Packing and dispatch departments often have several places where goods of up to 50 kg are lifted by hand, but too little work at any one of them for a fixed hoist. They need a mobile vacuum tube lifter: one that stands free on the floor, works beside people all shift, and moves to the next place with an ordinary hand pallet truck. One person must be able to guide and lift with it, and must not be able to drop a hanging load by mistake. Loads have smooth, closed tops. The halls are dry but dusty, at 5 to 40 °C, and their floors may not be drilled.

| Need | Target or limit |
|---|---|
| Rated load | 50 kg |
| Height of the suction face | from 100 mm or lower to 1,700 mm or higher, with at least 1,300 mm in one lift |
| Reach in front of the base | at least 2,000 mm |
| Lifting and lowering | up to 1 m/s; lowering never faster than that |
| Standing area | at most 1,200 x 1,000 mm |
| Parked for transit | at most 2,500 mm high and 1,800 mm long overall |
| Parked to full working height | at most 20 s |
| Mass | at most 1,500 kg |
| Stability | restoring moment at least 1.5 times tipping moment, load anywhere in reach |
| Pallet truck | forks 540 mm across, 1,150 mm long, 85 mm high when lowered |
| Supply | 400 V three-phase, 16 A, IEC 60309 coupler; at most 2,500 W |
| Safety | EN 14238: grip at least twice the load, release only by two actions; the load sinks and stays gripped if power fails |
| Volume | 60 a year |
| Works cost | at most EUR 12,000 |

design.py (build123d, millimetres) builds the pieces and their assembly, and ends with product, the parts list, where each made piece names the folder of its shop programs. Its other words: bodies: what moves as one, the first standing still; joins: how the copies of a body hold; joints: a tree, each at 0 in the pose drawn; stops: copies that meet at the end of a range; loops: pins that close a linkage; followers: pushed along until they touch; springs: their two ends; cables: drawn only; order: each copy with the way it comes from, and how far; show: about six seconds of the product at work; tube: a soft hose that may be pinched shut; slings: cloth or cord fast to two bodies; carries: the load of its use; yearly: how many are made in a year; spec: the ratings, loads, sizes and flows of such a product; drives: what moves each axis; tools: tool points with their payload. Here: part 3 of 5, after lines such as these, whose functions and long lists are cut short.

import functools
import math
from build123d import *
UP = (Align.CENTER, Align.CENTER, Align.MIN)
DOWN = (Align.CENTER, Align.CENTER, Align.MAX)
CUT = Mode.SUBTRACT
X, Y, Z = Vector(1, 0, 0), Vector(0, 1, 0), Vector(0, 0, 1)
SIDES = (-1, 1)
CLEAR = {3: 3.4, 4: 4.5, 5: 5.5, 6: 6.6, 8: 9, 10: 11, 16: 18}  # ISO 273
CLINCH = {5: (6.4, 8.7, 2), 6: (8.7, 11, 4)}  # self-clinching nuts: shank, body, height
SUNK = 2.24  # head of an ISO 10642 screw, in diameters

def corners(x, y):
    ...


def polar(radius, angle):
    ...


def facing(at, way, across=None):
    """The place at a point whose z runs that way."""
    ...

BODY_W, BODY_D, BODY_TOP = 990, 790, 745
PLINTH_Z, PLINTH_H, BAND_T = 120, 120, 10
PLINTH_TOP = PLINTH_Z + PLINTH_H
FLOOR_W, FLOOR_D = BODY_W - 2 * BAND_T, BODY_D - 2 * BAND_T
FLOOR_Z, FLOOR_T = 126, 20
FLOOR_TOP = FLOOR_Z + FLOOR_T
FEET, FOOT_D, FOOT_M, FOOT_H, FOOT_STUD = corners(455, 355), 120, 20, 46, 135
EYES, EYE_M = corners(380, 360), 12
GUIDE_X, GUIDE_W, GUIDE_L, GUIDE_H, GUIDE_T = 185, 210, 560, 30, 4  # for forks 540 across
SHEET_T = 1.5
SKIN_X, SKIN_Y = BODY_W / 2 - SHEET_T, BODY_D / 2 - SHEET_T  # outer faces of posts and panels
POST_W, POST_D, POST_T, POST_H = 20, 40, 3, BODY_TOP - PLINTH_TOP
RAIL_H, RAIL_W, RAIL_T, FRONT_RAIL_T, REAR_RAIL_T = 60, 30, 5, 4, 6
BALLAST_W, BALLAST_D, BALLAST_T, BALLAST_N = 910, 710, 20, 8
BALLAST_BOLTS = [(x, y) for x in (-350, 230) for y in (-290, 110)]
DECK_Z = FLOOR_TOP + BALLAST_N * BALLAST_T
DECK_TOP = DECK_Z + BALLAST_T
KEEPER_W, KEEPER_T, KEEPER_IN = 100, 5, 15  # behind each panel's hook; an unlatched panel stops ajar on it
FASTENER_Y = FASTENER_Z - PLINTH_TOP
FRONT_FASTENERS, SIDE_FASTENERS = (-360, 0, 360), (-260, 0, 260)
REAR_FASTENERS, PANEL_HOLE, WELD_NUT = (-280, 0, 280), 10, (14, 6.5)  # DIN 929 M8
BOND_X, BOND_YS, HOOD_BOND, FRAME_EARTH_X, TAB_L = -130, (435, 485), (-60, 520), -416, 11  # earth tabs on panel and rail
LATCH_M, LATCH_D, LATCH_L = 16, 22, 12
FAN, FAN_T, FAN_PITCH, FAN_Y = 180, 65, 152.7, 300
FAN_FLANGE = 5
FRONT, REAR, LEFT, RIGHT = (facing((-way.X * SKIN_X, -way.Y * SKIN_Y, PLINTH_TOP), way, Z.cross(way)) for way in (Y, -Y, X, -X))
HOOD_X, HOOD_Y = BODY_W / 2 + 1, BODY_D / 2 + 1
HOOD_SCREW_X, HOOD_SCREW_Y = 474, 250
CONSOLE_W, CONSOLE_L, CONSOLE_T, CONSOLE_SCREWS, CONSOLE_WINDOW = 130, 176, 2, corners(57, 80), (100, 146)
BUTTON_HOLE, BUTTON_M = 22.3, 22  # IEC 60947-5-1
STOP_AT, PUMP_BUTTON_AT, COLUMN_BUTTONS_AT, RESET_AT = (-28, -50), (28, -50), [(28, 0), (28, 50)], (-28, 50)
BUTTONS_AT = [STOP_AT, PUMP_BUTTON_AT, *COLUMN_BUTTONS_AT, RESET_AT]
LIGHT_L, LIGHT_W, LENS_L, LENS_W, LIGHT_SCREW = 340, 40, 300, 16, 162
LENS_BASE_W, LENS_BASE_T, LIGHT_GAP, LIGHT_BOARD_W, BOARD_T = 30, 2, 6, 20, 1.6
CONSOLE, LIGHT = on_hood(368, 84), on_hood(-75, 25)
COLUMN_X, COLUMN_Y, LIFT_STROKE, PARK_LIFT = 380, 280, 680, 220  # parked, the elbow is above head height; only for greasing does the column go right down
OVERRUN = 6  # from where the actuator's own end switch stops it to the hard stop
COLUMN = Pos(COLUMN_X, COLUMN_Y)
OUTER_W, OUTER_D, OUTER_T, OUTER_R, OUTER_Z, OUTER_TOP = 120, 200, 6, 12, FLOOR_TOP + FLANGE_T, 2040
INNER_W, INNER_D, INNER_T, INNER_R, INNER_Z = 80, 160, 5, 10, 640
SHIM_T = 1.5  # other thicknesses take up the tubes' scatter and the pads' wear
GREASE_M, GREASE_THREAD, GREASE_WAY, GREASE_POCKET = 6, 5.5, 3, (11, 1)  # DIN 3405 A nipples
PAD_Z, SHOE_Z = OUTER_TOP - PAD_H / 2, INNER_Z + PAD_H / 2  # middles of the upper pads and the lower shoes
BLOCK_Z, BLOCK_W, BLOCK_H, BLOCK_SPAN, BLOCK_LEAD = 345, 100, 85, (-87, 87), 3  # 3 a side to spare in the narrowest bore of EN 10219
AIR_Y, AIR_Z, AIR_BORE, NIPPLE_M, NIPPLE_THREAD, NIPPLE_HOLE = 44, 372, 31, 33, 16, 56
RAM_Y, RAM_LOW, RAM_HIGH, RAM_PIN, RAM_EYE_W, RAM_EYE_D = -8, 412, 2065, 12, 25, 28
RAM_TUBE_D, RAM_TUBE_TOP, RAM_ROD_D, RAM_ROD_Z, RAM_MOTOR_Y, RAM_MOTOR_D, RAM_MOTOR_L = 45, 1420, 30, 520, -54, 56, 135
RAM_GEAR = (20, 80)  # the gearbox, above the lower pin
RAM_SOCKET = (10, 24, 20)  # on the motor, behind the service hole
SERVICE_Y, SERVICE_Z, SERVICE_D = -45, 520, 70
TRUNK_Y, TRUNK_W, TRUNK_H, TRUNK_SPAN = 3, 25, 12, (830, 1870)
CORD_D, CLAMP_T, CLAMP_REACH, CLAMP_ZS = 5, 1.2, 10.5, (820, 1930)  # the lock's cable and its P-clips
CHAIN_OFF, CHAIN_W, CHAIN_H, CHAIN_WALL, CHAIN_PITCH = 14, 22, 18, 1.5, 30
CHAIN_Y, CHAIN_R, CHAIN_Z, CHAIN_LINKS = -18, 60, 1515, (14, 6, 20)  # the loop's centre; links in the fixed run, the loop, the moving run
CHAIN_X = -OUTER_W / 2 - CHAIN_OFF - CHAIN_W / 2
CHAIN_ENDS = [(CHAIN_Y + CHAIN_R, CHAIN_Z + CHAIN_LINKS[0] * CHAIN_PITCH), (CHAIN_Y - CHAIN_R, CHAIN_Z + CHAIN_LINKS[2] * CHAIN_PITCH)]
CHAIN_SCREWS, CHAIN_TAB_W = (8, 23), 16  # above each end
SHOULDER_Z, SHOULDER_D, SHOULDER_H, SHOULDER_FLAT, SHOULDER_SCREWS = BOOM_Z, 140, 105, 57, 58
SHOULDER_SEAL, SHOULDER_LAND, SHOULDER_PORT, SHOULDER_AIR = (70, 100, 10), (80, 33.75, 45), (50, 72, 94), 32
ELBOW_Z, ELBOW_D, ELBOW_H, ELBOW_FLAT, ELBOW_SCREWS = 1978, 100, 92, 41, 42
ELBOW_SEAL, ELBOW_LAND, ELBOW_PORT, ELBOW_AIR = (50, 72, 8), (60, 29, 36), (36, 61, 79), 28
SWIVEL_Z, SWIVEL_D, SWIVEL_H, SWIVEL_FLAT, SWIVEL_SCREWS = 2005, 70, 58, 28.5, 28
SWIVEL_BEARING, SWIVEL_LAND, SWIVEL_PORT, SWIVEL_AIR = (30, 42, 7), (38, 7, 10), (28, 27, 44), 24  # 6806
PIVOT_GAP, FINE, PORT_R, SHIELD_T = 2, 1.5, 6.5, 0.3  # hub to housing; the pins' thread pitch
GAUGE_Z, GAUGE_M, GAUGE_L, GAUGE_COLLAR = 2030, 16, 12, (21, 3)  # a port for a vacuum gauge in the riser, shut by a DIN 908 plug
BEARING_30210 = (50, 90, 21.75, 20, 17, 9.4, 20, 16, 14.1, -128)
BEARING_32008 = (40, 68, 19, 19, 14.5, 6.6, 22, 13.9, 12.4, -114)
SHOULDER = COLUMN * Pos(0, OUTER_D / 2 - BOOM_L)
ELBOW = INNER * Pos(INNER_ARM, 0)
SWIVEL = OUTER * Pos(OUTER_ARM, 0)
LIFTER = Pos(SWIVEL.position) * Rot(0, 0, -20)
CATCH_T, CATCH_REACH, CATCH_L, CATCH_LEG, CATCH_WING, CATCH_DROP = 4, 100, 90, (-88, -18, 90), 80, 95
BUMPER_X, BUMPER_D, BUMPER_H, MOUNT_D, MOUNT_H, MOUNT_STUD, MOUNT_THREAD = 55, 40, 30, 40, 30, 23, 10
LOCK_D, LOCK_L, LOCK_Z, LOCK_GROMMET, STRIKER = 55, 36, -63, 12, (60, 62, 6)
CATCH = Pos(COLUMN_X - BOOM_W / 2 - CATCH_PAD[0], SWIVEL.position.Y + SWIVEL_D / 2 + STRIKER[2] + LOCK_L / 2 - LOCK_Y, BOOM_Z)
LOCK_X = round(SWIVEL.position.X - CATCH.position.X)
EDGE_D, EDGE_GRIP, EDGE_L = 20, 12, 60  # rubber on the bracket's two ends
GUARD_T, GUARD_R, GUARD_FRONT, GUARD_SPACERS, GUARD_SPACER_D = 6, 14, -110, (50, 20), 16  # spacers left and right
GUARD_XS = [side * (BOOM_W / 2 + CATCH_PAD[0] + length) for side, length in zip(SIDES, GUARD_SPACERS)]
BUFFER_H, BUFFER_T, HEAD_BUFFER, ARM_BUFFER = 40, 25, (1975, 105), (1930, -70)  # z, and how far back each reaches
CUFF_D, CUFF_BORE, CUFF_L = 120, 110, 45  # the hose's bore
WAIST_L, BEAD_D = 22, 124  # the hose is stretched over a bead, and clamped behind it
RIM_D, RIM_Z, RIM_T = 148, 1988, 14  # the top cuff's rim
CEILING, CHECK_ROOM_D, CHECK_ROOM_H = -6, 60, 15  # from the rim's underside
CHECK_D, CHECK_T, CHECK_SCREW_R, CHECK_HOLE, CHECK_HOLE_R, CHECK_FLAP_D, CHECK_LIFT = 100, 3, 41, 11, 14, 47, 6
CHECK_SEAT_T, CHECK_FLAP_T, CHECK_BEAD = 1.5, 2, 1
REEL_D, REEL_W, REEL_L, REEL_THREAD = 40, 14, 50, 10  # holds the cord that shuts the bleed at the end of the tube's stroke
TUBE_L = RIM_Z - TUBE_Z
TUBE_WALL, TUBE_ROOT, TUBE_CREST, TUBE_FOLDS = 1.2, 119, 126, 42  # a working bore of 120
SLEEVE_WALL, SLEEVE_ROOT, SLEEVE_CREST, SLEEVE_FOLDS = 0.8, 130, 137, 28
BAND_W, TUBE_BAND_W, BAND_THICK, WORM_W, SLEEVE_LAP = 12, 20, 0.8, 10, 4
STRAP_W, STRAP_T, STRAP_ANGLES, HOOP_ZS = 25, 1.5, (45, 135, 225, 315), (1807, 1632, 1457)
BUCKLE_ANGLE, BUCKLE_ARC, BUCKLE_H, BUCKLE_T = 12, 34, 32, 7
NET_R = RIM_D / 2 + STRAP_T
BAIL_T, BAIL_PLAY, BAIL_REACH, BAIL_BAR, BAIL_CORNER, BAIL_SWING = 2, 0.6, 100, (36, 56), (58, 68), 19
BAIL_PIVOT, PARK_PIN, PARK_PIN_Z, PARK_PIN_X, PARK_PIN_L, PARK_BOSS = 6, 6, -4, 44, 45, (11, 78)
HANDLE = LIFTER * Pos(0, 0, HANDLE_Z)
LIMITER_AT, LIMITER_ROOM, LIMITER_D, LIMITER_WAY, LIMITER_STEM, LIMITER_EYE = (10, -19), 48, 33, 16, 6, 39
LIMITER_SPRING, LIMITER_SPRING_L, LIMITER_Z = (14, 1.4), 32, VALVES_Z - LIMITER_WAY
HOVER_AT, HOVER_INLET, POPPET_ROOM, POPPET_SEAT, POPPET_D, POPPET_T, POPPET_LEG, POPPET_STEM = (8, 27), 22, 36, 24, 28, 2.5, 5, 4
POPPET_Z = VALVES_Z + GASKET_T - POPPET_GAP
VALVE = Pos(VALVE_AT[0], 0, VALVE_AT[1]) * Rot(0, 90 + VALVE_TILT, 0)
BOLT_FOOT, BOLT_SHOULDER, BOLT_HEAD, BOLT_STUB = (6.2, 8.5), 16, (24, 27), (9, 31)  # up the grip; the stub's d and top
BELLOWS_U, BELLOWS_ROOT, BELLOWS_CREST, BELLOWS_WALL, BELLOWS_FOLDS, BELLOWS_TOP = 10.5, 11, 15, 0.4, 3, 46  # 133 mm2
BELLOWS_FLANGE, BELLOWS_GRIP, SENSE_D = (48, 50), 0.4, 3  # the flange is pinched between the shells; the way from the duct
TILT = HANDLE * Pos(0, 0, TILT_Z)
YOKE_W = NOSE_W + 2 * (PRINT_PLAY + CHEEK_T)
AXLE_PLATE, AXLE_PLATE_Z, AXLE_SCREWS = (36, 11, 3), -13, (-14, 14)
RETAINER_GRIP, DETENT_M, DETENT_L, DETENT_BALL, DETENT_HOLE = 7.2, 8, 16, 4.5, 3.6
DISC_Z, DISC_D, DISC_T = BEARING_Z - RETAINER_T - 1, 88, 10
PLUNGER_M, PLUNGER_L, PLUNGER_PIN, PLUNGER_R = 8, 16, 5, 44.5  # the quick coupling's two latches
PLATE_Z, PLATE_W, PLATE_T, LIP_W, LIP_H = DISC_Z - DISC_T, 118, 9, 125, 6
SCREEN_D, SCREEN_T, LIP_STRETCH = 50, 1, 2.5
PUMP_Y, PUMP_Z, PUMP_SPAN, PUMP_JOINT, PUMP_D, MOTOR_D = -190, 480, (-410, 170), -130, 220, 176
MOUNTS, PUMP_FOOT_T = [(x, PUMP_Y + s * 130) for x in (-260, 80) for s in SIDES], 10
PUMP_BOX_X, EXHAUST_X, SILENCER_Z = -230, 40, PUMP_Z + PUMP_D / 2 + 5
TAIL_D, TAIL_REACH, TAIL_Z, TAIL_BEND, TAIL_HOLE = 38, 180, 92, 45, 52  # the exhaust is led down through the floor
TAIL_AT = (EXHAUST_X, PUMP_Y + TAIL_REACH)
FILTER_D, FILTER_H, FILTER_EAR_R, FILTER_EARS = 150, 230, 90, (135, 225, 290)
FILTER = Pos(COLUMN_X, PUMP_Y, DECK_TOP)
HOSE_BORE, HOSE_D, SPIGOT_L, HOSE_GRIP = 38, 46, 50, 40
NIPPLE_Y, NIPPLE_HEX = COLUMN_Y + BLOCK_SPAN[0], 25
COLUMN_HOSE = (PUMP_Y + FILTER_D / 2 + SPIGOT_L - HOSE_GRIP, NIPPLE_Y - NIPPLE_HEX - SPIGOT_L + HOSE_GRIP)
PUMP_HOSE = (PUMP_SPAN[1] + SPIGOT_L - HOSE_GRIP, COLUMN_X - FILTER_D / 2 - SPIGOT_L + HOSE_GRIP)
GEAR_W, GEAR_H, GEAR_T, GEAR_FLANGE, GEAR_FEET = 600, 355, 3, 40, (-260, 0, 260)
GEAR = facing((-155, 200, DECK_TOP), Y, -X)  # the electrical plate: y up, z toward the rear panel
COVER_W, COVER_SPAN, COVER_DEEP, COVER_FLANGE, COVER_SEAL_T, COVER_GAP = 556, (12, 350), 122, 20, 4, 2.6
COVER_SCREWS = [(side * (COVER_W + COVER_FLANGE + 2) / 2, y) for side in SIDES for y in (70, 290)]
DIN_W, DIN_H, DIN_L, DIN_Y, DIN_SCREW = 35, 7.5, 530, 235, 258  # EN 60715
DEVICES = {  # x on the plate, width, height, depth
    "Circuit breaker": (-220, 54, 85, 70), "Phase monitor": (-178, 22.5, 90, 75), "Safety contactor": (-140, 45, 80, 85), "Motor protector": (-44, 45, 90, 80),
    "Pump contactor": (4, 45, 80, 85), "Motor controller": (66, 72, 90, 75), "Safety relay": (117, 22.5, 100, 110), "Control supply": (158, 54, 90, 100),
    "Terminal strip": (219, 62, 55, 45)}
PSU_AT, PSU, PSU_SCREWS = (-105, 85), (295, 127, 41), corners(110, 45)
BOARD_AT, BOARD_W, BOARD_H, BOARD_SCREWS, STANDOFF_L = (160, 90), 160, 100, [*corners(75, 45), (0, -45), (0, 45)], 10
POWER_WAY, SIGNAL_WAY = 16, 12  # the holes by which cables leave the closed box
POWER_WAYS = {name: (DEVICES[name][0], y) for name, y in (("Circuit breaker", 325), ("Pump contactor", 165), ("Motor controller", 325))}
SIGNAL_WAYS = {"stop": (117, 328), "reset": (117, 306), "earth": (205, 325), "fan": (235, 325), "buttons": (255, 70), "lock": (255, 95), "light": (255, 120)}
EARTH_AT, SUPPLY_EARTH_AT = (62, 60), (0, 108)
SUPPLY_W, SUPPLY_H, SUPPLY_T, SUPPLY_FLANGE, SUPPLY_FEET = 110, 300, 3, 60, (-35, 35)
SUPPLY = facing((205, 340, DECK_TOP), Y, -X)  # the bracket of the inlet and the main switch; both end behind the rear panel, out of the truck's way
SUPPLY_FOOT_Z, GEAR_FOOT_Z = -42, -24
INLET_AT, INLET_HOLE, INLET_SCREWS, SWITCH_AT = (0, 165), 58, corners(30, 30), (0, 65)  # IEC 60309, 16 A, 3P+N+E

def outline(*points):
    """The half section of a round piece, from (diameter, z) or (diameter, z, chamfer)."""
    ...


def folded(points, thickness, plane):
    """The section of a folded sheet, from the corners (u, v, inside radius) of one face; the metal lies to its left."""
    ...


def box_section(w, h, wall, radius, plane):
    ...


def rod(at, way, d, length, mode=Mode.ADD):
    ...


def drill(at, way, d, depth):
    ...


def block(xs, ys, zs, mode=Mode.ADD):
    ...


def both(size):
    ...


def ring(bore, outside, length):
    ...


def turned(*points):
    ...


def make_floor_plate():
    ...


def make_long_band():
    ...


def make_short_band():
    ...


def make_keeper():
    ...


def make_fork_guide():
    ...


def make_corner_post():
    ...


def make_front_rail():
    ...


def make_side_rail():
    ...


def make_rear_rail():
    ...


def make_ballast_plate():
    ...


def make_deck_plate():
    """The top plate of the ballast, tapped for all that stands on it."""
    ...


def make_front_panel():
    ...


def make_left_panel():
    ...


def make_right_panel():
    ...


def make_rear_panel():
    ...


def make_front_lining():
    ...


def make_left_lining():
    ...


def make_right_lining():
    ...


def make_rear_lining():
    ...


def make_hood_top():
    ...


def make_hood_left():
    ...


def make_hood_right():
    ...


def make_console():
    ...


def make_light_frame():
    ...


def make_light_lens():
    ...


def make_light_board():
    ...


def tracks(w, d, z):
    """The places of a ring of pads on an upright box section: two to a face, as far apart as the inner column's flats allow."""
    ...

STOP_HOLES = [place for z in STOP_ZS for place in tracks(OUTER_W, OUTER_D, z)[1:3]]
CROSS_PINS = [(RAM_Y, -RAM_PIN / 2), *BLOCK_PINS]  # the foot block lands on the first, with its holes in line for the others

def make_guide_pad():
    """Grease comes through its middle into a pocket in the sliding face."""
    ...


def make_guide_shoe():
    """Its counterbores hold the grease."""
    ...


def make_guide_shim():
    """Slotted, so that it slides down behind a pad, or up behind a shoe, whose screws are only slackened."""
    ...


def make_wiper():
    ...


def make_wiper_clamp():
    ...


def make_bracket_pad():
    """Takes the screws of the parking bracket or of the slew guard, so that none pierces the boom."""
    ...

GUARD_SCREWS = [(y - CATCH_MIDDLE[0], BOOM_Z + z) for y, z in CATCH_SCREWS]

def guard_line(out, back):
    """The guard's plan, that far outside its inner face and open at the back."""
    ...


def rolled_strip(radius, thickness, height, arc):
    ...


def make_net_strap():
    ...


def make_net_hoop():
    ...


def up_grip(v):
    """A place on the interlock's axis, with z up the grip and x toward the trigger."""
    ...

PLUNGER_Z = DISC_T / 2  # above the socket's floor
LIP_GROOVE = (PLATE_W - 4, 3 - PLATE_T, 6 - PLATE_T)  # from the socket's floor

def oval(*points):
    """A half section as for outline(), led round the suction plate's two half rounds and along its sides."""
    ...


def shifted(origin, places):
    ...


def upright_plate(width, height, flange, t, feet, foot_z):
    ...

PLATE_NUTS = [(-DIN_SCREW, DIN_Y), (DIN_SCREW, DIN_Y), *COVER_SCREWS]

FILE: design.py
def make_electrical_plate():
    """The back of the closed box that holds the switchgear."""
    with BuildPart() as plate:
        add(upright_plate(GEAR_W, GEAR_H, GEAR_FLANGE, GEAR_T, GEAR_FEET, GEAR_FOOT_Z))
        for d, places in ((CLINCH[5][0], [*PLATE_NUTS, EARTH_AT]), (CLEAR[4], shifted(PSU_AT, PSU_SCREWS)), (4.2, shifted(BOARD_AT, BOARD_SCREWS)),
                          (POWER_WAY, POWER_WAYS.values()), (SIGNAL_WAY, SIGNAL_WAYS.values())):
            for x, y in places:
                drill((x, y, 0), -Z, d, GEAR_T)
    return plate.part


def make_electrical_cover():
    """A tray with a flange at each end; its corners are shut with seam sealer. Its skin gives off the heat of what it covers."""
    half, (low, high), deep, t = COVER_W / 2, COVER_SPAN, COVER_DEEP, SHEET_T
    across = [(-half - COVER_FLANGE, 0), (t - half, 0, t), (t - half, deep - t, t), (half - t, deep - t, t), (half - t, 0, t), (half + COVER_FLANGE, 0)]
    upright = [(low + t, 0), (low + t, deep - t, t), (high - t, deep - t, t), (high - t, 0)]
    with BuildPart() as tray:
        extrude(folded(across, t, Plane.XZ.offset(-high)), high - low, dir=-Y)
        for y in COVER_SPAN:
            block(both(COVER_W), (y - 3 * t, y + 3 * t), (deep - 3 * t, deep), CUT)
        extrude(folded(upright, t, Plane.YZ), half - 3 * t, both=True)
        for ys in ((low, low + t), (high - t, high)):
            block(both(COVER_W - 2 * t - 0.5), ys, (3 * t, deep - 4 * t))
        for x, y in COVER_SCREWS:
            drill((x, y, 0), Z, CLEAR[5], t)
    return tray.part


def make_cover_seal():
    low, high = COVER_SPAN
    with BuildPart() as frame:
        with BuildSketch():
            with Locations((0, (low + high) / 2)):
                Rectangle(COVER_W + 2 * COVER_FLANGE + 2, high - low + 8)
                Rectangle(COVER_W - 16, high - low - 14, mode=CUT)
            with Locations(*COVER_SCREWS):
                Circle(CLEAR[5] / 2, mode=CUT)
        extrude(amount=COVER_SEAL_T)
    return frame.part


def make_supply_bracket():
    with BuildPart() as plate:
        add(upright_plate(SUPPLY_W, SUPPLY_H, SUPPLY_FLANGE, SUPPLY_T, SUPPLY_FEET, SUPPLY_FOOT_Z))
        for d, places in ((INLET_HOLE, [INLET_AT]), (BUTTON_HOLE, [SWITCH_AT]), (CLEAR[5], [*shifted(INLET_AT, INLET_SCREWS), SUPPLY_EARTH_AT])):
            for x, y in places:
                drill((x, y, 0), -Z, d, SUPPLY_T)
    return plate.part


def make_control_board():
    with BuildPart() as board:
        Box(BOARD_W, BOARD_H, BOARD_T, align=UP)
        with Locations(*BOARD_SCREWS):
            Hole(3.2 / 2)
    return board.part


# ---- Standard parts
CAP_HEAD = {3: (5.5, 2.5), 4: (7, 3), 5: (8.5, 4), 6: (10, 5), 8: (13, 6), 10: (16, 8), 16: (24, 14)}  # ISO 4762: head, key

BUTTON_HEAD = {3: (5.7, 1.65, 2), 4: (7.6, 2.2, 2.5), 5: (9.5, 2.75, 3), 6: (10.5, 3.3, 4), 8: (14, 4.4, 5)}  # ISO 7380: head, height, key
NUT = {3: (5.5, 2.4), 4: (7, 3.2), 5: (8, 4.7), 8: (13, 6.8), 20: (30, 18)}  # ISO 4032: across flats, height
WASHER = {4: (4.3, 9, 0.8), 5: (5.3, 10, 1), 16: (17, 30, 3), 20: (21, 37, 3)}  # ISO 7089
TOOTHED_WASHER = (5.3, 10, 0.6)  # DIN 6798 A, pressed flat
CIRCLIP = {12: (11.5, 1, 1.8, 3.3, 3.4, 3.3, 1.7), 30: (28.6, 1.5, 3.5, 5, 4, 4.2, 2)}  # DIN 471


def hexagon(flats, z):
    with BuildSketch(Plane.XY.offset(z)) as plan:
        RegularPolygon(flats / 2, 6, major_radius=False)
    return plan.sketch


def screw(m, length, head, key):
    top = head[-1][1]
    with BuildPart() as bolt:
        revolve(outline((0, -length), (m, -length, 0.4), *head, (0, top)), Axis.Z)
        extrude(hexagon(key, top), -0.4 * m, mode=CUT)
    return bolt.part


@functools.cache
def make_cap_screw(m, length):
    d, key = CAP_HEAD[m]
    return screw(m, length, [(m, 0), (d, 0), (d, m, m / 10)], key)


@functools.cache
def make_button_screw(m, length):
    d, high, key = BUTTON_HEAD[m]
    return screw(m, length, [(m, 0), (d, 0), (d, high / 5), (0.8 * d, 0.7 * high), (0.5 * d, high)], key)


@functools.cache
def make_sunk_screw(m, length):
    return screw(m, length, [(m, (1 - SUNK) * m / 2), (SUNK * m, 0)], BUTTON_HEAD[m][2])


@functools.cache
def make_tapping_screw(length):
    return screw(2.9, length, [(2.9, 0), (5.5, 0), (5.5, 1.4), (3.6, 2.4)], 2)


def make_set_screw(m, length):
    return screw(m, length, [(m, 0)], m / 2)


BAIL_THREAD = 5


def make_bail_screw():
    shoulder = BAIL_PLAY + BAIL_T
    return screw(5, shoulder + BAIL_THREAD, [(5, -shoulder), (BAIL_PIVOT, -shoulder), (BAIL_PIVOT, 0), (10, 0), (10, 3, 0.5)], 3)


@functools.cache
def make_nut(m, flats=None, height=None):
    with BuildPart() as nut:
        extrude(hexagon(flats or NUT[m][0], 0), height or NUT[m][1])
        Hole(m / 2)
    return nut.part


@functools.cache
def make_slotted_nut(m, d, height):
    with BuildPart() as nut:
        revolve(outline((m, 0), (d, 0, height / 5), (d, height, 0.5), (m, height)), Axis.Z)
        with PolarLocations(d / 2, 4):
            Box(d / 14, d / 10, 2 * height, mode=CUT)
    return nut.part


def make_clinch_nut(m):
    shank, body, high = CLINCH[m]
    return turned((m, -0.9), (shank, -0.9), (shank, 0), (body, 0), (body, high), (m, high))


def make_insert(m, length):
    return turned((m, -length), (m + 1, -length), (m + 1, 0), (m, 0))


def make_dowel(d, length):
    return turned((0, 0), (d, 0, 0.3), (d, length, 0.3), (0, length))


def make_circlip(shaft):
    groove, thickness, back, lug, wide, gap, eye = CIRCLIP[shaft]
    inner, across = groove / 2, (gap + wide) / 2
    with BuildPart() as clip:
        with BuildSketch() as flat:
            with Locations((0, 0.2 * back)):
                Circle(inner + 0.8 * back)
            with Locations(*[(side * across, -0.6 * inner) for side in SIDES]):
                Rectangle(wide, inner + lug, align=(Align.CENTER, Align.MAX))
            Circle(inner + lug, mode=Mode.INTERSECT)
            Circle(inner, mode=CUT)
            Rectangle(gap, inner + 2 * lug, align=(Align.CENTER, Align.MAX), mode=CUT)
            fillet(flat.vertices(), 0.15 * back)
            with Locations(*[(side * across, -math.sqrt((inner + lug - eye) ** 2 - across ** 2)) for side in SIDES]):
                Circle(eye / 2, mode=CUT)
        extrude(amount=thickness)
    return clip.part


def make_snap_ring(groove, wide, outside, thickness):
    with BuildPart() as clip:
        add(ring(groove, outside, thickness))
        block((0, outside), both(4), (0, thickness), CUT)
    return clip.part


def make_buckle():
    """A side release buckle, curved to the hoop that it is sewn to."""
    with BuildPart() as buckle:
        add(rolled_strip(NET_R + STRAP_T, BUCKLE_T, BUCKLE_H, BUCKLE_ARC))
        for z in (0, BUCKLE_H):
            drill((0, 0, z), polar(1, BUCKLE_ARC / 2), 12, RIM_D)
    return buckle.part


def make_index_plunger():
    """z = 0 at the body's inner end; the pull ring lies flat."""
    with BuildPart() as plunger:
        revolve(outline((0, -PLUNGER_PIN), (PLUNGER_PIN, -PLUNGER_PIN, 0.5), (PLUNGER_PIN, 0), (PLUNGER_M, 0, 0.5), (PLUNGER_M, PLUNGER_L), (6, PLUNGER_L),
                        (6, PLUNGER_L + 15, 0.5), (0, PLUNGER_L + 15)), Axis.Z)
        extrude(hexagon(PLUNGER_M + 1, PLUNGER_L), 7)
        with Locations(facing((0, 0, PLUNGER_L + 22), Y)):
            Torus(10.5, 1)
    return plunger.part


def make_earth_lug():
    with BuildPart() as lug:
        with BuildSketch():
            Circle(4.5)
            Rectangle(9, 6, align=(Align.MAX, Align.CENTER))
            Circle(5.3 / 2, mode=CUT)
        extrude(amount=1)
        rod((-8, 0, 2.4), -X, 4.6, 8)
        drill((-9, 0, 2.4), -X, 3.1, 7)
    return lug.part


def make_earth_tab():
    with BuildPart() as tab:  # DIN 46244, 6.3 x 0.8
        Box(8, 8, 0.8, align=UP)
        Box(6.3, 0.8, TAB_L, align=UP)
    return tab.part


def make_cable_clamp():
    r = CORD_D / 2 + CLAMP_T
    with BuildPart() as clamp:
        block((0, CLAMP_REACH + 5), both(10), (0, 2 * CLAMP_T))
        rod((0, -5, r), Y, 2 * r, 10)
        drill((0, -5, r), Y, CORD_D, 10)
        drill((CLAMP_REACH, 0, 0), Z, 4.4, r)
    return clamp.part


def make_o_ring(bore, cord):
    with BuildPart() as seal:
        Torus((bore + cord) / 2, cord / 2)
    return seal.part


def make_shaft_seal(shaft, outside, wide):
    lip, case = shaft + 0.6 * wide, outside - 0.4 * wide
    return turned((lip - 1, 0), (outside, 0, 0.5), (outside, wide, 0.3), (case, wide), (case, 0.3 * wide), (lip, 0.3 * wide), (lip, 0.9 * wide), (lip - 1, 0.9 * wide),
                  (shaft, 0.75 * wide), (shaft, 0.65 * wide), (lip - 1.5, 0.3 * wide))


def make_cup(bore, outside, width, cone, cup, roller, count, raceway, lean, apex):
    slope = 2 * math.tan(math.radians(raceway))
    return turned((0.2 - apex * slope, 0), (outside, 0, 1), (outside, cup), (0.2 + (cup - apex) * slope, cup))


def make_cone(bore, outside, width, cone, cup, roller, count, raceway, lean, apex):
    half = math.radians(raceway - lean)
    slope, low, high = 2 * math.tan(math.radians(lean) - half), width - 0.87 * cone, width - 0.19 * cone
    small, large, middle = (low - apex) * slope + 0.4, (high - apex) * slope + 0.4, ((low + high) / 2 - apex) / math.cos(math.radians(lean))
    with BuildPart() as inner:
        revolve(outline((bore, width - cone), (small + 2, width - cone), (small + 2, low), (small, low), (large, high), (large + 0.7 * roller, high),
                        (large + 0.7 * roller, width), (bore, width, 1)), Axis.Z)
        with Locations(*[Rot(0, 0, 360 * k / count) * Pos(0, 0, apex) * Rot(0, lean, 0) * Pos(0, 0, middle) for k in range(count)]):
            Cone((middle - cone / 4) * math.tan(half), (middle + cone / 4) * math.tan(half), cone / 2)
    return inner.part


def make_shield(bore, outside, width, cone, cup, *rollers):
    """Clamped on the cone, its rim runs on the cup's face."""
    rim, low = outside - 2.5, cup - width + 0.05
    return turned((bore + 0.1, 0), (rim, 0), (rim, low), (rim + 2 * SHIELD_T, low), (rim + 2 * SHIELD_T, SHIELD_T), (bore + 0.1, SHIELD_T))


def make_inner_race(bore, outside, wide):
    return ring(bore, bore + 3.8, wide)


def make_outer_race(bore, outside, wide):
    seal, rim = bore + 3.9, outside - 3
    return turned((seal, 0.3), (rim, 0.3), (rim, 0), (outside, 0, 0.3), (outside, wide, 0.3), (rim, wide), (rim, wide - 0.3), (seal, wide - 0.3))


def make_foot_pad():
    return turned((0, 0), (FOOT_D, 0, 3), (FOOT_D, 18, 5), (64, 29), (42, FOOT_H, 2), (FOOT_M, FOOT_H), (FOOT_M, FOOT_H - 12), (0, FOOT_H - 12))


def make_foot_stud():
    with BuildPart() as stud:
        rod((0, 0, FOOT_H - 12), Z, FOOT_M, FOOT_STUD + 12)
        extrude(hexagon(FOOT_M + 1, FOOT_H), 12)
    return stud.part


def make_eye_bolt():
    with BuildPart() as eye:  # DIN 580 M12
        rod((0, 0, 0), -Z, EYE_M, FLOOR_T - 1)
        Cone(15, 9, 8, align=UP)
        with Locations(facing((0, 0, 27), Y)):
            Torus(21, 5.5)
    return eye.part


def make_latch():
    with BuildPart() as latch:
        revolve(outline((0, -LATCH_L), (LATCH_M, -LATCH_L), (LATCH_M, 0), (LATCH_D, 0), (LATCH_D, 4, 1.5), (14, 4), (14, -3), (0, -3)), Axis.Z)
        Box(7, 7, 6)
    return latch.part


def make_latch_cam():
    """Cranked, to bear on the back of the front rail."""
    grip = SHEET_T + FRONT_RAIL_T
    with BuildPart() as cam:
        extrude(folded([(32, -grip), (15, -grip), (12, -LATCH_L), (-8, -LATCH_L)], 3, Plane.YZ), 8, both=True)
        extrude(hexagon(10, -LATCH_L - 3), -4)
    return cam.part


def make_mount(stud):
    """A stud of negative length is a second tapped hole."""
    return turned((0, -stud), (8, -stud), (8, 0), (MOUNT_D, 0), (MOUNT_D, 2), (MOUNT_D - 4, MOUNT_H / 2), (MOUNT_D, MOUNT_H - 2), (MOUNT_D, MOUNT_H), (8, MOUNT_H),
                  (8, MOUNT_H - MOUNT_THREAD), (0, MOUNT_H - MOUNT_THREAD))


def make_bumper():
    return turned((0, 10), (8, 10), (8, 0), (BUMPER_D, 0), (BUMPER_D, 10), (BUMPER_D - 10, BUMPER_H, 4), (0, BUMPER_H))


def make_buffer_strip(back):
    with BuildPart() as strip:
        extrude(folded(guard_line(GUARD_T, back), BUFFER_T, Plane.XY), BUFFER_H, dir=Z)
    return strip.part


def make_edge_buffer():
    """Pushed on a plate's edge at x = 0; the plate lies toward -x."""
    with BuildPart() as trim:
        with BuildSketch():
            with Locations((EDGE_D / 2, 0)):
                Circle(EDGE_D / 2)
            Rectangle(2 * EDGE_GRIP, 2 * CATCH_T)
            Rectangle(EDGE_GRIP, CATCH_T, align=(Align.MAX, Align.CENTER), mode=CUT)
        extrude(amount=EDGE_L)
    return trim.part


def make_grease_nipple():
    with BuildPart() as nipple:
        extrude(hexagon(7, 0), 3)
        rod((0, 0, 0), -Z, GREASE_M, GREASE_THREAD)
        with Locations((0, 0, 3)):
            Cone(1, 2.5, 1.5, align=DOWN, mode=CUT)
    return nipple.part


def make_gauge_plug():
    collar, high = GAUGE_COLLAR
    return screw(GAUGE_M, GAUGE_L, [(GAUGE_M, 0), (collar, 0), (collar, high, 0.5)], GAUGE_M / 2)


@functools.cache
def make_grommet(hole, wall, bore):
    return turned((bore, 2), (hole + 4, 2), (hole + 4, 0), (hole, 0), (hole, -wall), (hole + 2, -wall), (hole, -wall - 2), (hole - 4, -wall - 2), (hole - 4, 0), (bore, 0))


def make_hose_clip(d, wide):
    with BuildPart() as clip:
        add(ring(d, d + 2 * BAND_THICK, wide))
        block((d / 2 + BAND_THICK / 2, d / 2 + 7), both(16), ((wide - WORM_W) / 2, (wide + WORM_W) / 2))
        rod((d / 2 + 4, 8, wide / 2), Y, 6, 6)
    return clip.part


def make_nipple():
    with BuildPart() as nipple:
        revolve(outline((26, -NIPPLE_THREAD), (NIPPLE_M, -NIPPLE_THREAD, 1), (NIPPLE_M, 0), (HOSE_BORE, 0), (HOSE_BORE, NIPPLE_HEX + SPIGOT_L, 1.5),
                        (32, NIPPLE_HEX + SPIGOT_L), (26, 0)), Axis.Z)
        extrude(hexagon(41, 0), NIPPLE_HEX)
        Cone(13, 15, NIPPLE_HEX, align=UP, mode=CUT)
    return nipple.part


# ---- Bought units
def make_actuator():
    (low, high), length = RAM_GEAR, RAM_TUBE_TOP - RAM_LOW
    with BuildPart() as housing:
        rod((-RAM_EYE_W / 2, 0, 0), X, RAM_EYE_D, RAM_EYE_W)
        block(both(RAM_EYE_W), both(RAM_EYE_D - 4), (0, low))
        with BuildSketch(Plane.XY.offset(low)):
            with Locations((0, RAM_MOTOR_Y / 2 - 3)):
                RectangleRounded(RAM_MOTOR_D + 6, RAM_MOTOR_D - RAM_MOTOR_Y - 4, 20)
        extrude(amount=high - low)
        rod((0, 0, high), Z, RAM_TUBE_D, length - high)
        drill((0, 0, length), -Z, RAM_ROD_D + 0.2, RAM_TUBE_TOP - RAM_ROD_Z + 2 * OVERRUN)
        rod((0, 0, high), Z, 18, length - high - 20)  # the ball screw
        drill((-RAM_EYE_W / 2, 0, 0), X, RAM_PIN + 0.1, RAM_EYE_W)
    return housing.part


def make_actuator_motor():
    deep, wide, high = RAM_SOCKET
    with BuildPart() as motor:
        add(turned((0, 0), (RAM_MOTOR_D, 0), (RAM_MOTOR_D, RAM_MOTOR_L - 5, 3), (18, RAM_MOTOR_L - 5), (18, RAM_MOTOR_L), (0, RAM_MOTOR_L)))
        with Locations((0, SERVICE_Y - RAM_Y - RAM_MOTOR_Y, SERVICE_Z - RAM_LOW - RAM_GEAR[1])):
            Box(RAM_MOTOR_D / 2 + deep, wide, high, align=(Align.MAX, Align.CENTER, Align.CENTER))
    return motor.part


def make_actuator_rod():
    length = RAM_HIGH - RAM_ROD_Z
    with BuildPart() as ram:
        rod((0, 0, -length), Z, RAM_ROD_D, length - RAM_EYE_D / 2 - 4)
        drill((0, 0, -length), Z, 18.4, 50)
        drill((0, 0, 50 - length), Z, 24, length - 100)
        block(both(RAM_EYE_W), both(16), (-RAM_EYE_D, 0))
        rod((-RAM_EYE_W / 2, 0, 0), X, RAM_EYE_D, RAM_EYE_W)
        drill((-RAM_EYE_W / 2, 0, 0), X, RAM_PIN + 0.1, RAM_EYE_W)
    return ram.part


def make_trunking():
    with BuildPart() as duct:
        extrude(box_section(TRUNK_H, TRUNK_W, 1, 1.5, Plane.XY), TRUNK_SPAN[1] - TRUNK_SPAN[0])
    return duct.part


def make_energy_chain():
    """Open links in a hanging loop, with a fixing tab at each end; z = 0 at the loop's centre."""
    (fixed, loop, moving), wall = CHAIN_LINKS, CHAIN_WALL
    links = [Pos(0, side * CHAIN_R, (k + 0.5) * CHAIN_PITCH) for side, count in ((1, fixed), (-1, moving)) for k in range(count)]
    bends = [Rot(-180 * (k + 0.5) / loop, 0, 0) * Pos(0, CHAIN_R, 0) for k in range(loop)]
    with BuildPart() as link:
        Box(CHAIN_W, CHAIN_H, CHAIN_PITCH * 0.6)
        Box(CHAIN_W - 2 * wall, CHAIN_H - 2 * wall, CHAIN_PITCH, mode=CUT)
    with BuildPart() as chain:
        with BuildSketch(Plane.YZ) as cheek:
            with BuildLine() as run:
                Line((CHAIN_R, fixed * CHAIN_PITCH), (CHAIN_R, 0))
                CenterArc((0, 0), CHAIN_R, 0, -180)
                Line((-CHAIN_R, 0), (-CHAIN_R, moving * CHAIN_PITCH))
                offset(amount=CHAIN_H / 2 - 3, side=Side.BOTH)
            make_face()
        for x in (-CHAIN_W / 2, CHAIN_W / 2 - wall):
            extrude(cheek.sketch.moved(Pos(x, 0, 0)), wall, dir=X)
        with Locations(*links, *bends):
            add(link.part)
        for y, z in CHAIN_ENDS:
            block((CHAIN_W / 2 - wall, CHAIN_W / 2), (y - CHAIN_Y - CHAIN_TAB_W / 2, y - CHAIN_Y + CHAIN_TAB_W / 2), (z - CHAIN_Z - 4, z - CHAIN_Z + CHAIN_PITCH))
            block(both(CHAIN_W - 2 * wall), (y - CHAIN_Y - 7, y - CHAIN_Y + 7), (z - CHAIN_Z, z - CHAIN_Z + CHAIN_PITCH), CUT)
            block((-CHAIN_W, 0), (y - CHAIN_Y - 7, y - CHAIN_Y + 7), (z - CHAIN_Z, z - CHAIN_Z + CHAIN_PITCH), CUT)
            for rise in CHAIN_SCREWS:
                drill((0, y - CHAIN_Y, z - CHAIN_Z + rise), X, CLEAR[5], CHAIN_W)
    return chain.part


def make_lock():
    return turned((0, -8), (8, -8, 0.5), (8, 0), (LOCK_D, 0, 1), (LOCK_D, LOCK_L, 0.5), (0, LOCK_L))


def bellows(socket, root, crest, wall, folds, ends):
    """A gathered hose with a socket at each end, given as (bore, z)."""
    step = (TUBE_L - sum(ends)) / folds / 2
    inside = [*socket, *(((crest if k % 2 else root) - 2 * wall, ends[0] + k * step) for k in range(2 * folds + 1)), *((d, TUBE_L - z) for d, z in socket[::-1])]
    return turned(*inside, *[(d + 2 * wall, z) for d, z in inside[::-1]])


def make_lift_tube():
    return bellows([(CUFF_D, 0), (CUFF_D, TUBE_BAND_W + 0.5), (BEAD_D, WAIST_L), (BEAD_D, CUFF_L + 3)], TUBE_ROOT, TUBE_CREST, TUBE_WALL, TUBE_FOLDS, (100, 65))


def make_sleeve():
    band, bead = CUFF_D + 2 * (TUBE_WALL + BAND_THICK), BEAD_D + 2 * TUBE_WALL
    return bellows([(band, TUBE_BAND_W - SLEEVE_LAP), (band, TUBE_BAND_W), (bead, WAIST_L), (bead, CUFF_L + 3)], SLEEVE_ROOT, SLEEVE_CREST, SLEEVE_WALL, SLEEVE_FOLDS, (100, 55))


def make_interlock_bellows():
    """A collar for the bolt's stub, its folds, a neck and a flange; z as on the bolt."""
    (stub, low), wall, (flange, top), neck = BOLT_STUB, 2 * BELLOWS_WALL, BELLOWS_FLANGE, BELLOWS_ROOT - 2 * BELLOWS_WALL
    step = (BELLOWS_TOP - low - 1) / BELLOWS_FOLDS / 2
    folds = [(BELLOWS_CREST if k % 2 else BELLOWS_ROOT, low + 1 + k * step) for k in range(2 * BELLOWS_FOLDS + 1)]
    return turned((stub, BOLT_HEAD[1]), (BELLOWS_ROOT, BOLT_HEAD[1]), *folds, (BELLOWS_ROOT, flange), (BELLOWS_CREST, flange), (BELLOWS_CREST, top), (neck, top),
                  *[(d - wall, z) for d, z in folds[::-1]], (stub, low))


def make_cord_reel():
    """Stands on edge, with a tapped neck on top and the cord's nozzle below."""
    with BuildPart() as reel:
        rod((0, -REEL_W / 2, 4 + REEL_D / 2 - REEL_L), Y, REEL_D, REEL_W)
        rod((0, 0, 0), -Z, 10, REEL_L / 2)
        rod((0, 0, -REEL_L), Z, 6, REEL_L / 2)
        drill((0, 0, 0), -Z, 4, REEL_THREAD)
    return reel.part


def make_lip():
    groove, low, high = LIP_GROOVE
    face, rib, seat = -PLATE_T - LIP_H, groove - LIP_STRETCH, PLATE_W - LIP_STRETCH
    return oval((rib, high), (PLATE_W + 4, high), (LIP_W, low), (PLATE_W + 4, -PLATE_T), (LIP_W, face + 0.6), (LIP_W, face), (LIP_W - 3, face),
                (seat, -PLATE_T), (seat, low), (rib, low))


def make_plunger():
    return turned((0, -DETENT_L), (DETENT_M, -DETENT_L, 0.4), (DETENT_M, 0, 0.4), (DETENT_BALL + 0.1, 0), (DETENT_BALL + 0.1, -5), (0, -5))


def make_ball():
    with BuildPart() as ball:
        Sphere(DETENT_BALL / 2)
    return ball.part


PUMP_FOOT_Z = DECK_TOP + MOUNT_H - PUMP_Z


def pump_foot(x):
    block((x - 22, x + 22), both(300), (PUMP_FOOT_Z, PUMP_FOOT_Z + PUMP_FOOT_T))
    block((x - 22, x + 22), both(110), (PUMP_FOOT_Z, -60))
    for _, y in MOUNTS[:2]:
        drill((x, y - PUMP_Y, PUMP_FOOT_Z), Z, CLEAR[8], PUMP_FOOT_T)


def make_pump():
    end = PUMP_SPAN[1]
    with BuildPart() as pump:
        rod((PUMP_JOINT, 0, 0), X, PUMP_D - 30, end - PUMP_JOINT)
        for k in range(9):
            rod((PUMP_JOINT + 22 * k, 0, 0), X, PUMP_D, 8)
        rod((end - 70, 0, 0), X, PUMP_D - 10, 60)
        rod((end, 0, 0), X, HOSE_BORE, SPIGOT_L)
        rod((EXHAUST_X, 0, 0), Z, 48, PUMP_D / 2 + 5)
        pump_foot(MOUNTS[-1][0])
        drill((EXHAUST_X - 15, 0, 0), X, 32, PUMP_D)
        drill((EXHAUST_X, 0, 0), Z, 26, PUMP_D)
    return pump.part


def make_pump_motor():
    start = PUMP_SPAN[0]
    with BuildPart() as motor:
        rod((start, 0, 0), X, MOTOR_D, 70)
        rod((start, 0, 0), X, MOTOR_D - 26, PUMP_JOINT - start)
        rod((PUMP_JOINT, 0, 0), -X, MOTOR_D + 20, 15)
        with Locations(*[Pos((start + PUMP_JOINT) / 2 + 20, 0, 0) * Rot(18 * k + 9, 0, 0) for k in range(10)]):
            Box(PUMP_JOINT - start - 120, MOTOR_D, 3)
        block((PUMP_BOX_X - 50, PUMP_BOX_X + 50), both(96), (60, 135))
        pump_foot(MOUNTS[0][0])
    return motor.part


def make_silencer():
    with BuildPart() as silencer:
        revolve(outline((26, 0), (40, 0), (40, 15), (64, 20), (64, 120, 4), (0, 120), (0, 116), (60, 116), (60, 24), (26, 20)), Axis.Z)
        with BuildLine(Plane.YZ) as tail:
            FilletPolyline((24, TAIL_Z), (TAIL_REACH, TAIL_Z), (TAIL_REACH, 0), radius=TAIL_BEND)
        for d, mode in ((TAIL_D, Mode.ADD), (TAIL_D - 3, CUT)):
            with BuildSketch(Plane((0, 24, TAIL_Z), z_dir=Y)):
                Circle(d / 2)
            sweep(path=tail.line, mode=mode)
    return silencer.part


def make_filter():
    r = FILTER_D / 2
    with BuildPart() as can:
        revolve(outline((0, 0), (FILTER_D, 0), (FILTER_D, FILTER_H - 30), (FILTER_D + 8, FILTER_H - 30), (FILTER_D + 8, FILTER_H, 6), (0, FILTER_H)), Axis.Z)
        for angle in FILTER_EARS:
            with Locations(Rot(0, 0, angle)):
                with Locations((FILTER_EAR_R - 8, 0)):
                    Box(40, 26, 4, align=UP)
            drill((*polar(FILTER_EAR_R, angle), 0), Z, CLEAR[8], 4)
        for way, z in ((Y, AIR_Z), (-X, PUMP_Z)):
            rod((0, 0, z - DECK_TOP), way, HOSE_BORE, r + SPIGOT_L)
            drill((0, 0, z - DECK_TOP), way, 33, r + SPIGOT_L)
        drill((0, 0, 2), Z, FILTER_D - 4, FILTER_H - 10)
    return can.part


def make_fan():
    with BuildPart() as fan:
        with BuildSketch():
            RectangleRounded(FAN, FAN, 6)
            Circle(FAN / 2 - 3, mode=CUT)
            with GridLocations(FAN_PITCH, FAN_PITCH, 2, 2):
                Circle(CLEAR[5] / 2, mode=CUT)
        extrude(amount=FAN_FLANGE)
        add(ring(FAN - 6, FAN - 1, FAN_T))
        Cylinder(30, FAN_T - 4, align=UP)
        with Locations(Rot(0, 0, 45), Rot(0, 0, 135)):
            Box(FAN - 4, 5, 3, align=UP)
        with Locations(*[Rot(0, 0, 360 * k / 7) * Pos(54, 0, 0.6 * FAN_T) * Rot(35, 0, 0) for k in range(7)]):
            Box(58, 34, 2)
    return fan.part


def make_din_rail():
    with BuildPart() as rail:
        extrude(folded([(-DIN_W / 2, DIN_H - 1), (-13.5, DIN_H - 1), (-13.5, 0), (13.5, 0), (13.5, DIN_H - 1), (DIN_W / 2, DIN_H - 1)], 1, Plane.YZ), DIN_L / 2, both=True)
        with GridLocations(2 * DIN_SCREW, 0, 2, 1):
            Hole(CLEAR[5] / 2)
    return rail.part


def make_device(name):
    """A unit that snaps on the 35 mm rail, with a row of terminals above and below."""
    _, w, h, deep = DEVICES[name]
    with BuildPart() as unit:
        block(both(w), both(h), (3, 0.7 * deep))
        block(both(w), both(min(45, h - 20)), (3, deep))
        block(both(w), both(DIN_W), (DIN_H - 1, DIN_H), CUT)
        block(both(w), both(DIN_W - 1.2), (0, DIN_H), CUT)
        block(both(w / 2), both(10), (deep, deep + 4))
        poles = max(1, round(w / 15))
        with Locations((0, 0, 0.7 * deep)):
            with GridLocations(w / poles, h - 10, poles, 2):
                Cylinder(2.5, 6, mode=CUT)
    return unit.part


def make_power_supply():
    w, h, deep = PSU
    with BuildPart() as supply:
        Box(w, h, deep, align=UP)
        block((-w / 2, 18 - w / 2), both(h - 20), (deep / 2, deep), CUT)
        drill((w / 4, 0, deep), -Z, 58, 2)
        for x, y in PSU_SCREWS:
            drill((x, y, 0), Z, 4, 6)
    return supply.part


def make_inlet():
    with BuildPart() as inlet:
        with BuildSketch():
            RectangleRounded(75, 75, 6)
            with Locations(*INLET_SCREWS):
                Circle(CLEAR[5] / 2, mode=CUT)
        extrude(amount=5)
        rod((0, 0, -35), Z, INLET_HOLE - 2, 35 + 42)
        drill((0, 0, 6), Z, 50, 42)
        with Locations((0, 0, 6)):
            with PolarLocations(26.5 / 2, 5, start_angle=-90):
                Cylinder(2.5, 32, align=UP)
    return inlet.part


BUTTON_BARREL = 14


def make_button(*head):
    return turned((0, -BUTTON_BARREL), (BUTTON_M, -BUTTON_BARREL), (BUTTON_M, 0), *head, (0, head[-1][1]))


def make_contact_block(w, h, deep):
    with BuildPart() as contacts:
        block(both(w), both(h), (-BUTTON_BARREL, -BUTTON_BARREL - deep))
    return contacts.part


def make_switch_knob():
    with BuildPart() as knob:
        add(make_button((36, 0), (36, 12, 1)))
        Box(48, 48, 5, align=UP)
        Box(10, 40, 28, align=UP)
    return knob.part


# ---- Places that several copies share
def at(place, x=0, y=0, z=0, over=False):
    """A place within another; over turns it end for end."""
    return place * Pos(x, y, z) * Rot(180 * over, 0, 0)


WORLD = Location()
HOOD_SCREWS = corners(HOOD_SCREW_X, HOOD_SCREW_Y)
PADS = [COLUMN * place for place in tracks(OUTER_W - 2 * (OUTER_T + SHIM_T), OUTER_D - 2 * (OUTER_T + SHIM_T), PAD_Z)]
SHOES = [COLUMN * place for place in tracks(INNER_W + 2 * SHIM_T, INNER_D + 2 * SHIM_T, SHOE_Z)]
WIPERS = [at(COLUMN, z=OUTER_TOP) * Rot(0, 0, turn) for turn in (0, 180)]
BLOCK_PINS_AT = [COLUMN * facing((0, y, BLOCK_Z + z), X) for y, z in CROSS_PINS]
RAM = COLUMN * Pos(0, RAM_Y, RAM_LOW)
RAM_TOP = COLUMN * facing((0, RAM_Y, RAM_HIGH), X)
AIR = COLUMN * Pos(0, AIR_Y)
PUMP = Pos(0, PUMP_Y, PUMP_Z)
SHOULDER_SEAT_AT, ELBOW_SEAT_AT, SWIVEL_SEAT_AT = at(SHOULDER, z=SHOULDER_Z) * Rot(0, 0, 90), at(ELBOW, z=ELBOW_Z) * Rot(0, 0, 180), at(SWIVEL, z=SWIVEL_Z) * Rot(0, 0, 180)
SHOULDER_BEARINGS = [at(SHOULDER_SEAT_AT, z=SHOULDER_LAND[1], over=True), at(SHOULDER_SEAT_AT, z=SHOULDER_LAND[2])]
ELBOW_BEARINGS = [at(ELBOW_SEAT_AT, z=ELBOW_LAND[1], over=True), at(ELBOW_SEAT_AT, z=ELBOW_LAND[2])]
SWIVEL_BEARINGS = [at(SWIVEL_SEAT_AT, z=SWIVEL_LAND[2] + k * SWIVEL_BEARING[2]) for k in range(2)]
CAPS = [(SHOULDER_SEAT_AT, SHOULDER_H, SHOULDER_SCREWS), (ELBOW_SEAT_AT, ELBOW_H, ELBOW_SCREWS), (SWIVEL_SEAT_AT, SWIVEL_H, SWIVEL_SCREWS)]
CUFF = at(LIFTER, z=RIM_Z)
CHECK_Z = CEILING - CHECK_SEAT_T - CHECK_T
TILT_PIN = TILT * Rot(-90, 0, 0)
AXLE_PLATE_AT = TILT * facing((0, YOKE_W / 2, AXLE_PLATE_Z), Y, X)
COUPLING_LATCHES = [TILT * facing((0, side * PLUNGER_R, PLATE_Z + PLUNGER_Z), side * Y, X) for side in SIDES]
RELEASE, BOLT = HANDLE * VALVE, HANDLE * up_grip(0)
LIMITER, HOVER = at(HANDLE, *LIMITER_AT, LIMITER_Z), at(HANDLE, *HOVER_AT, POPPET_Z)
SERVICE = COLUMN * facing((-OUTER_W / 2, SERVICE_Y, SERVICE_Z), -X)
CHAIN_TABS = [[COLUMN * facing((CHAIN_X + CHAIN_W / 2, y, z + rise), X) for rise in CHAIN_SCREWS] for y, z in CHAIN_ENDS]
STOPS = [COLUMN * place for place in STOP_HOLES]
GUARD_SEATS = [[COLUMN * facing((x, y, z), side * X) for y, z in GUARD_SCREWS] for side, x in zip(SIDES, GUARD_XS)]
CLAMPS = [COLUMN * facing((-OUTER_W / 2, TRUNK_Y, z), -X, Y) for z in CLAMP_ZS]
PANEL_SCREWS = [(at(face, x, FASTENER_Y), t) for face, xs, t in ((LEFT, SIDE_FASTENERS, RAIL_T), (RIGHT, SIDE_FASTENERS, RAIL_T), (REAR, REAR_FASTENERS, REAR_RAIL_T)) for x in xs]
BONDS = [*((at(face, BOND_X, BOND_YS[0], SHEET_T), at(face, BOND_X, BOND_YS[1], SHEET_T + t))  # each cover's tab, and the one on the rail that it is wired to
           for face, t in ((FRONT, FRONT_RAIL_T), (LEFT, RAIL_T), (RIGHT, RAIL_T), (REAR, REAR_RAIL_T))),
         (at(LEFT, *HOOD_BOND, SKIN_X - HOOD_X + SHEET_T), at(LEFT, HOOD_BOND[0], BOND_YS[1], SHEET_T + RAIL_T))]

LUGS = [at(GEAR, *EARTH_AT, -GEAR_T, True), at(SUPPLY, *SUPPLY_EARTH_AT, -SUPPLY_T, True) * Rot(0, 0, 90), at(REAR, FRAME_EARTH_X, BOND_YS[1], SHEET_T + REAR_RAIL_T) * Rot(0, 0, 180)]
BUFFERS = [CATCH * facing((x, -CATCH_T, LOCK_Z), -Y) for x in (LOCK_X, BUMPER_X)]
HOSE_RUNS = [(facing((COLUMN_X, COLUMN_HOSE[0], AIR_Z), Y, Z), COLUMN_HOSE[1] - COLUMN_HOSE[0]), (facing((PUMP_HOSE[0], PUMP_Y, PUMP_Z), X, Z), PUMP_HOSE[1] - PUMP_HOSE[0])]
EXHAUST_L = SILENCER_Z + HOSE_GRIP - FLOOR_Z
BALL_Z = DISC_Z + math.sqrt(DETENT_BALL ** 2 - DETENT_HOLE ** 2) / 2


def device_at(name, shift=0):
    return at(GEAR, DEVICES[name][0] + shift, DIN_Y)


def around(radius, angle, z):
    """A place on the lifter's round, with z outward."""
    return LIFTER * Rot(0, 0, angle) * facing((radius, 0, z), X)


if __name__ == "__main__":
    long_band, short_band, post, side_rail, wiper = make_long_band(), make_short_band(), make_corner_post(), make_side_rail(), make_wiper()
    guide, ballast, pad, shoe, shim, strap, hoop = make_fork_guide(), make_ballast_plate(), make_guide_pad(), make_guide_shoe(), make_guide_shim(), make_net_strap(), make_net_hoop()
    keeper, buckle, plunger, wiper_clamp, nipple = make_keeper(), make_buckle(), make_index_plunger(), make_wiper_clamp(), make_grease_nipple()
    circlip, bracket_pad, edge_buffer = make_circlip(12), make_bracket_pad(), make_edge_buffer()
    cups, cones = [make_cup(*size) for size in (BEARING_30210, BEARING_32008)], [make_cone(*size) for size in (BEARING_30210, BEARING_32008)]
    push_button = make_button((29, 0), (29, 9, 1), (23, 9), (23, 8))
    assembly = Compound(children=[
        at(WORLD, z=FLOOR_Z) * make_floor_plate(),  # Floor plate-1
        *[Pos(0, side * (FLOOR_D + BAND_T) / 2, PLINTH_Z + PLINTH_H / 2) * long_band for side in SIDES],  # Long band
        *[Pos(side * (FLOOR_W + BAND_T) / 2, 0, PLINTH_Z + PLINTH_H / 2) * Rot(0, 0, 90) * short_band for side in SIDES],  # Short band
        *[Pos(side * GUIDE_X, 0, FLOOR_Z) * guide for side in SIDES],  # Fork guide
        *[at(face, z=KEEPER_IN) * keeper for face in (FRONT, LEFT, RIGHT, REAR)],  # Keeper
        *[Pos(x, y, PLINTH_TOP + POST_H / 2) * Rot(180 * (y > 0), 180 * (x > 0), 0) * post for x, y in corners(SKIN_X, SKIN_Y)],  # Corner post
        Pos(0, SHEET_T - SKIN_Y, BODY_TOP) * Rot(0, 180, 0) * make_front_rail(),  # Front rail-1
        *[Pos(side * (SKIN_X - SHEET_T), 0, BODY_TOP) * Rot(180 * (side < 0), 180 * (side > 0), 0) * side_rail for side in SIDES],  # Side rail
        Pos(0, SKIN_Y - SHEET_T - REAR_RAIL_T / 2, BODY_TOP - RAIL_H / 2) * make_rear_rail(),  # Rear rail-1
        *[at(place, z=SHEET_T + t) * make_nut(8, *WELD_NUT) for place, t in PANEL_SCREWS],  # Rail nut
        *[tabs[k] * make_earth_tab() for k in range(2) for tabs in BONDS],  # Earth tab
        *[Pos(x, y, 0) * make_foot_pad() for x, y in FEET],  # Foot pad
        *[Pos(x, y, 0) * make_foot_stud() for x, y in FEET],  # Foot stud
        *[at(WORLD, x, y, FLOOR_Z, True) * ring(*WASHER[FOOT_M]) for x, y in FEET],  # Foot washer
        *[at(WORLD, x, y, FLOOR_Z - WASHER[FOOT_M][2], True) * make_nut(FOOT_M) for x, y in FEET],  # Foot nut
        *[at(WORLD, x, y, FLOOR_Z, True) * make_eye_bolt() for x, y in EYES],  # Lashing eye
        *[Pos(0, 0, FLOOR_TOP + k * BALLAST_T) * ballast for k in range(BALLAST_N)],  # Ballast plate
        Pos(0, 0, DECK_Z) * make_deck_plate(),  # Deck plate-1
        *[Pos(x, y, DECK_TOP) * ring(*WASHER[16]) for x, y in BALLAST_BOLTS],  # Ballast washer
        *[Pos(x, y, DECK_TOP + WASHER[16][2]) * make_cap_screw(16, 200) for x, y in BALLAST_BOLTS],  # Ballast bolt
        FRONT * make_front_panel(),  # Front panel-1
        LEFT * make_left_panel(),  # Left panel-1
        RIGHT * make_right_panel(),  # Right panel-1
        REAR * make_rear_panel(),  # Rear panel-1
        at(FRONT, z=SHEET_T) * make_front_lining(),  # Front lining-1
        at(LEFT, z=SHEET_T) * make_left_lining(),  # Left lining-1
        at(RIGHT, z=SHEET_T) * make_right_lining(),  # Right lining-1
        at(REAR, z=SHEET_T) * make_rear_lining(),  # Rear lining-1
        *[at(FRONT, x, FASTENER_Y) * Rot(0, 180, 0) * make_latch() for x in FRONT_FASTENERS],  # Latch
        *[at(FRONT, x, FASTENER_Y, SHEET_T) * make_slotted_nut(LATCH_M, LATCH_D, 3) for x in FRONT_FASTENERS],  # Latch nut
        *[at(FRONT, x, FASTENER_Y) * Rot(0, 180, 0) * make_latch_cam() for x in FRONT_FASTENERS],  # Latch cam
        *[at(place, over=True) * make_button_screw(8, 16) for place, _ in PANEL_SCREWS],  # Panel screw
        at(RIGHT, 0, FAN_Y, SHEET_T) * make_fan(),  # Fan-1
        *[at(RIGHT, x, FAN_Y + y, 0, True) * make_button_screw(5, 12) for x, y in corners(FAN_PITCH / 2, FAN_PITCH / 2)],  # Fan screw
        *[at(RIGHT, x, FAN_Y + y, SHEET_T + FAN_FLANGE) * make_nut(5) for x, y in corners(FAN_PITCH / 2, FAN_PITCH / 2)],  # Fan nut
        WORLD * make_hood_top(),  # Hood top-1
        WORLD * make_hood_left(),  # Hood left-1
        WORLD * make_hood_right(),  # Hood right-1
        *[Pos(x, y, BODY_TOP + SHEET_T) * make_clinch_nut(6) for x, y in HOOD_SCREWS],  # Hood nut
        *[at(WORLD, x, y, BODY_TOP - RAIL_T, True) * make_cap_screw(6, 12) for x, y in HOOD_SCREWS],  # Hood screw
        CONSOLE * make_console(),  # Console-1
        *[at(CONSOLE, x, y, CONSOLE_T) * make_button_screw(4, 8) for x, y in CONSOLE_SCREWS],  # Console screw
        *[at(CONSOLE, x, y, -SHEET_T, True) * make_nut(4) for x, y in CONSOLE_SCREWS],  # Console nut
        at(CONSOLE, *STOP_AT, CONSOLE_T) * ring(BUTTON_HOLE, 45, 0.5),  # Stop legend-1
        at(CONSOLE, *STOP_AT, CONSOLE_T + 0.5) * make_button((29, 0), (29, 10), (20, 10), (20, 16), (32, 16), (32, 36, 3)),  # Stop button-1
        at(CONSOLE, *PUMP_BUTTON_AT, CONSOLE_T) * push_button,  # Pump button-1
        *[at(CONSOLE, x, y, CONSOLE_T) * push_button for x, y in (*COLUMN_BUTTONS_AT, RESET_AT)],  # Push button
        *[at(CONSOLE, x, y, 0, True) * make_slotted_nut(BUTTON_M, 29, 6) for x, y in BUTTONS_AT],  # Button nut
        at(CONSOLE, *STOP_AT, CONSOLE_T + 0.5) * make_contact_block(30, 38, 33),  # Stop contacts-1
        at(CONSOLE, *PUMP_BUTTON_AT, CONSOLE_T) * make_contact_block(20, 38, 33),  # Pump contacts-1
        *[at(CONSOLE, x, y, CONSOLE_T) * make_contact_block(20, 38, 33) for x, y in (*COLUMN_BUTTONS_AT, RESET_AT)],  # Button contacts
        LIGHT * make_light_frame(),  # Light frame-1
        at(LIGHT, z=-SHEET_T - LENS_BASE_T) * make_light_lens(),  # Light lens-1
        *[at(LIGHT, side * LIGHT_SCREW, 0, -SHEET_T - LENS_BASE_T, True) * ring(3.2, 6, LIGHT_GAP) for side in SIDES],  # Light spacer
        at(LIGHT, z=-SHEET_T - LENS_BASE_T - LIGHT_GAP - BOARD_T) * make_light_board(),  # Light board-1
        *[at(LIGHT, side * LIGHT_SCREW, 0, SHEET_T) * make_button_screw(3, 16) for side in SIDES],  # Light screw
        *[at(LIGHT, side * LIGHT_SCREW, 0, -SHEET_T - LENS_BASE_T - LIGHT_GAP - BOARD_T, True) * make_nut(3) for side in SIDES],  # Light nut
        *[Pos(x, y, DECK_TOP) * make_mount(MOUNT_STUD) for x, y in MOUNTS],  # Pump mount
        PUMP * make_pump(),  # Pump-1
        PUMP * make_pump_motor(),  # Pump motor-1
        Pos(EXHAUST_X, PUMP_Y, SILENCER_Z) * make_silencer(),  # Silencer-1
        Pos(*TAIL_AT, FLOOR_Z) * ring(HOSE_BORE, HOSE_D, EXHAUST_L),  # Exhaust hose-1
        *[Pos(x, y, DECK_TOP + MOUNT_H + PUMP_FOOT_T) * make_cap_screw(8, 18) for x, y in MOUNTS],  # Pump screw
        FILTER * make_filter(),  # Filter-1
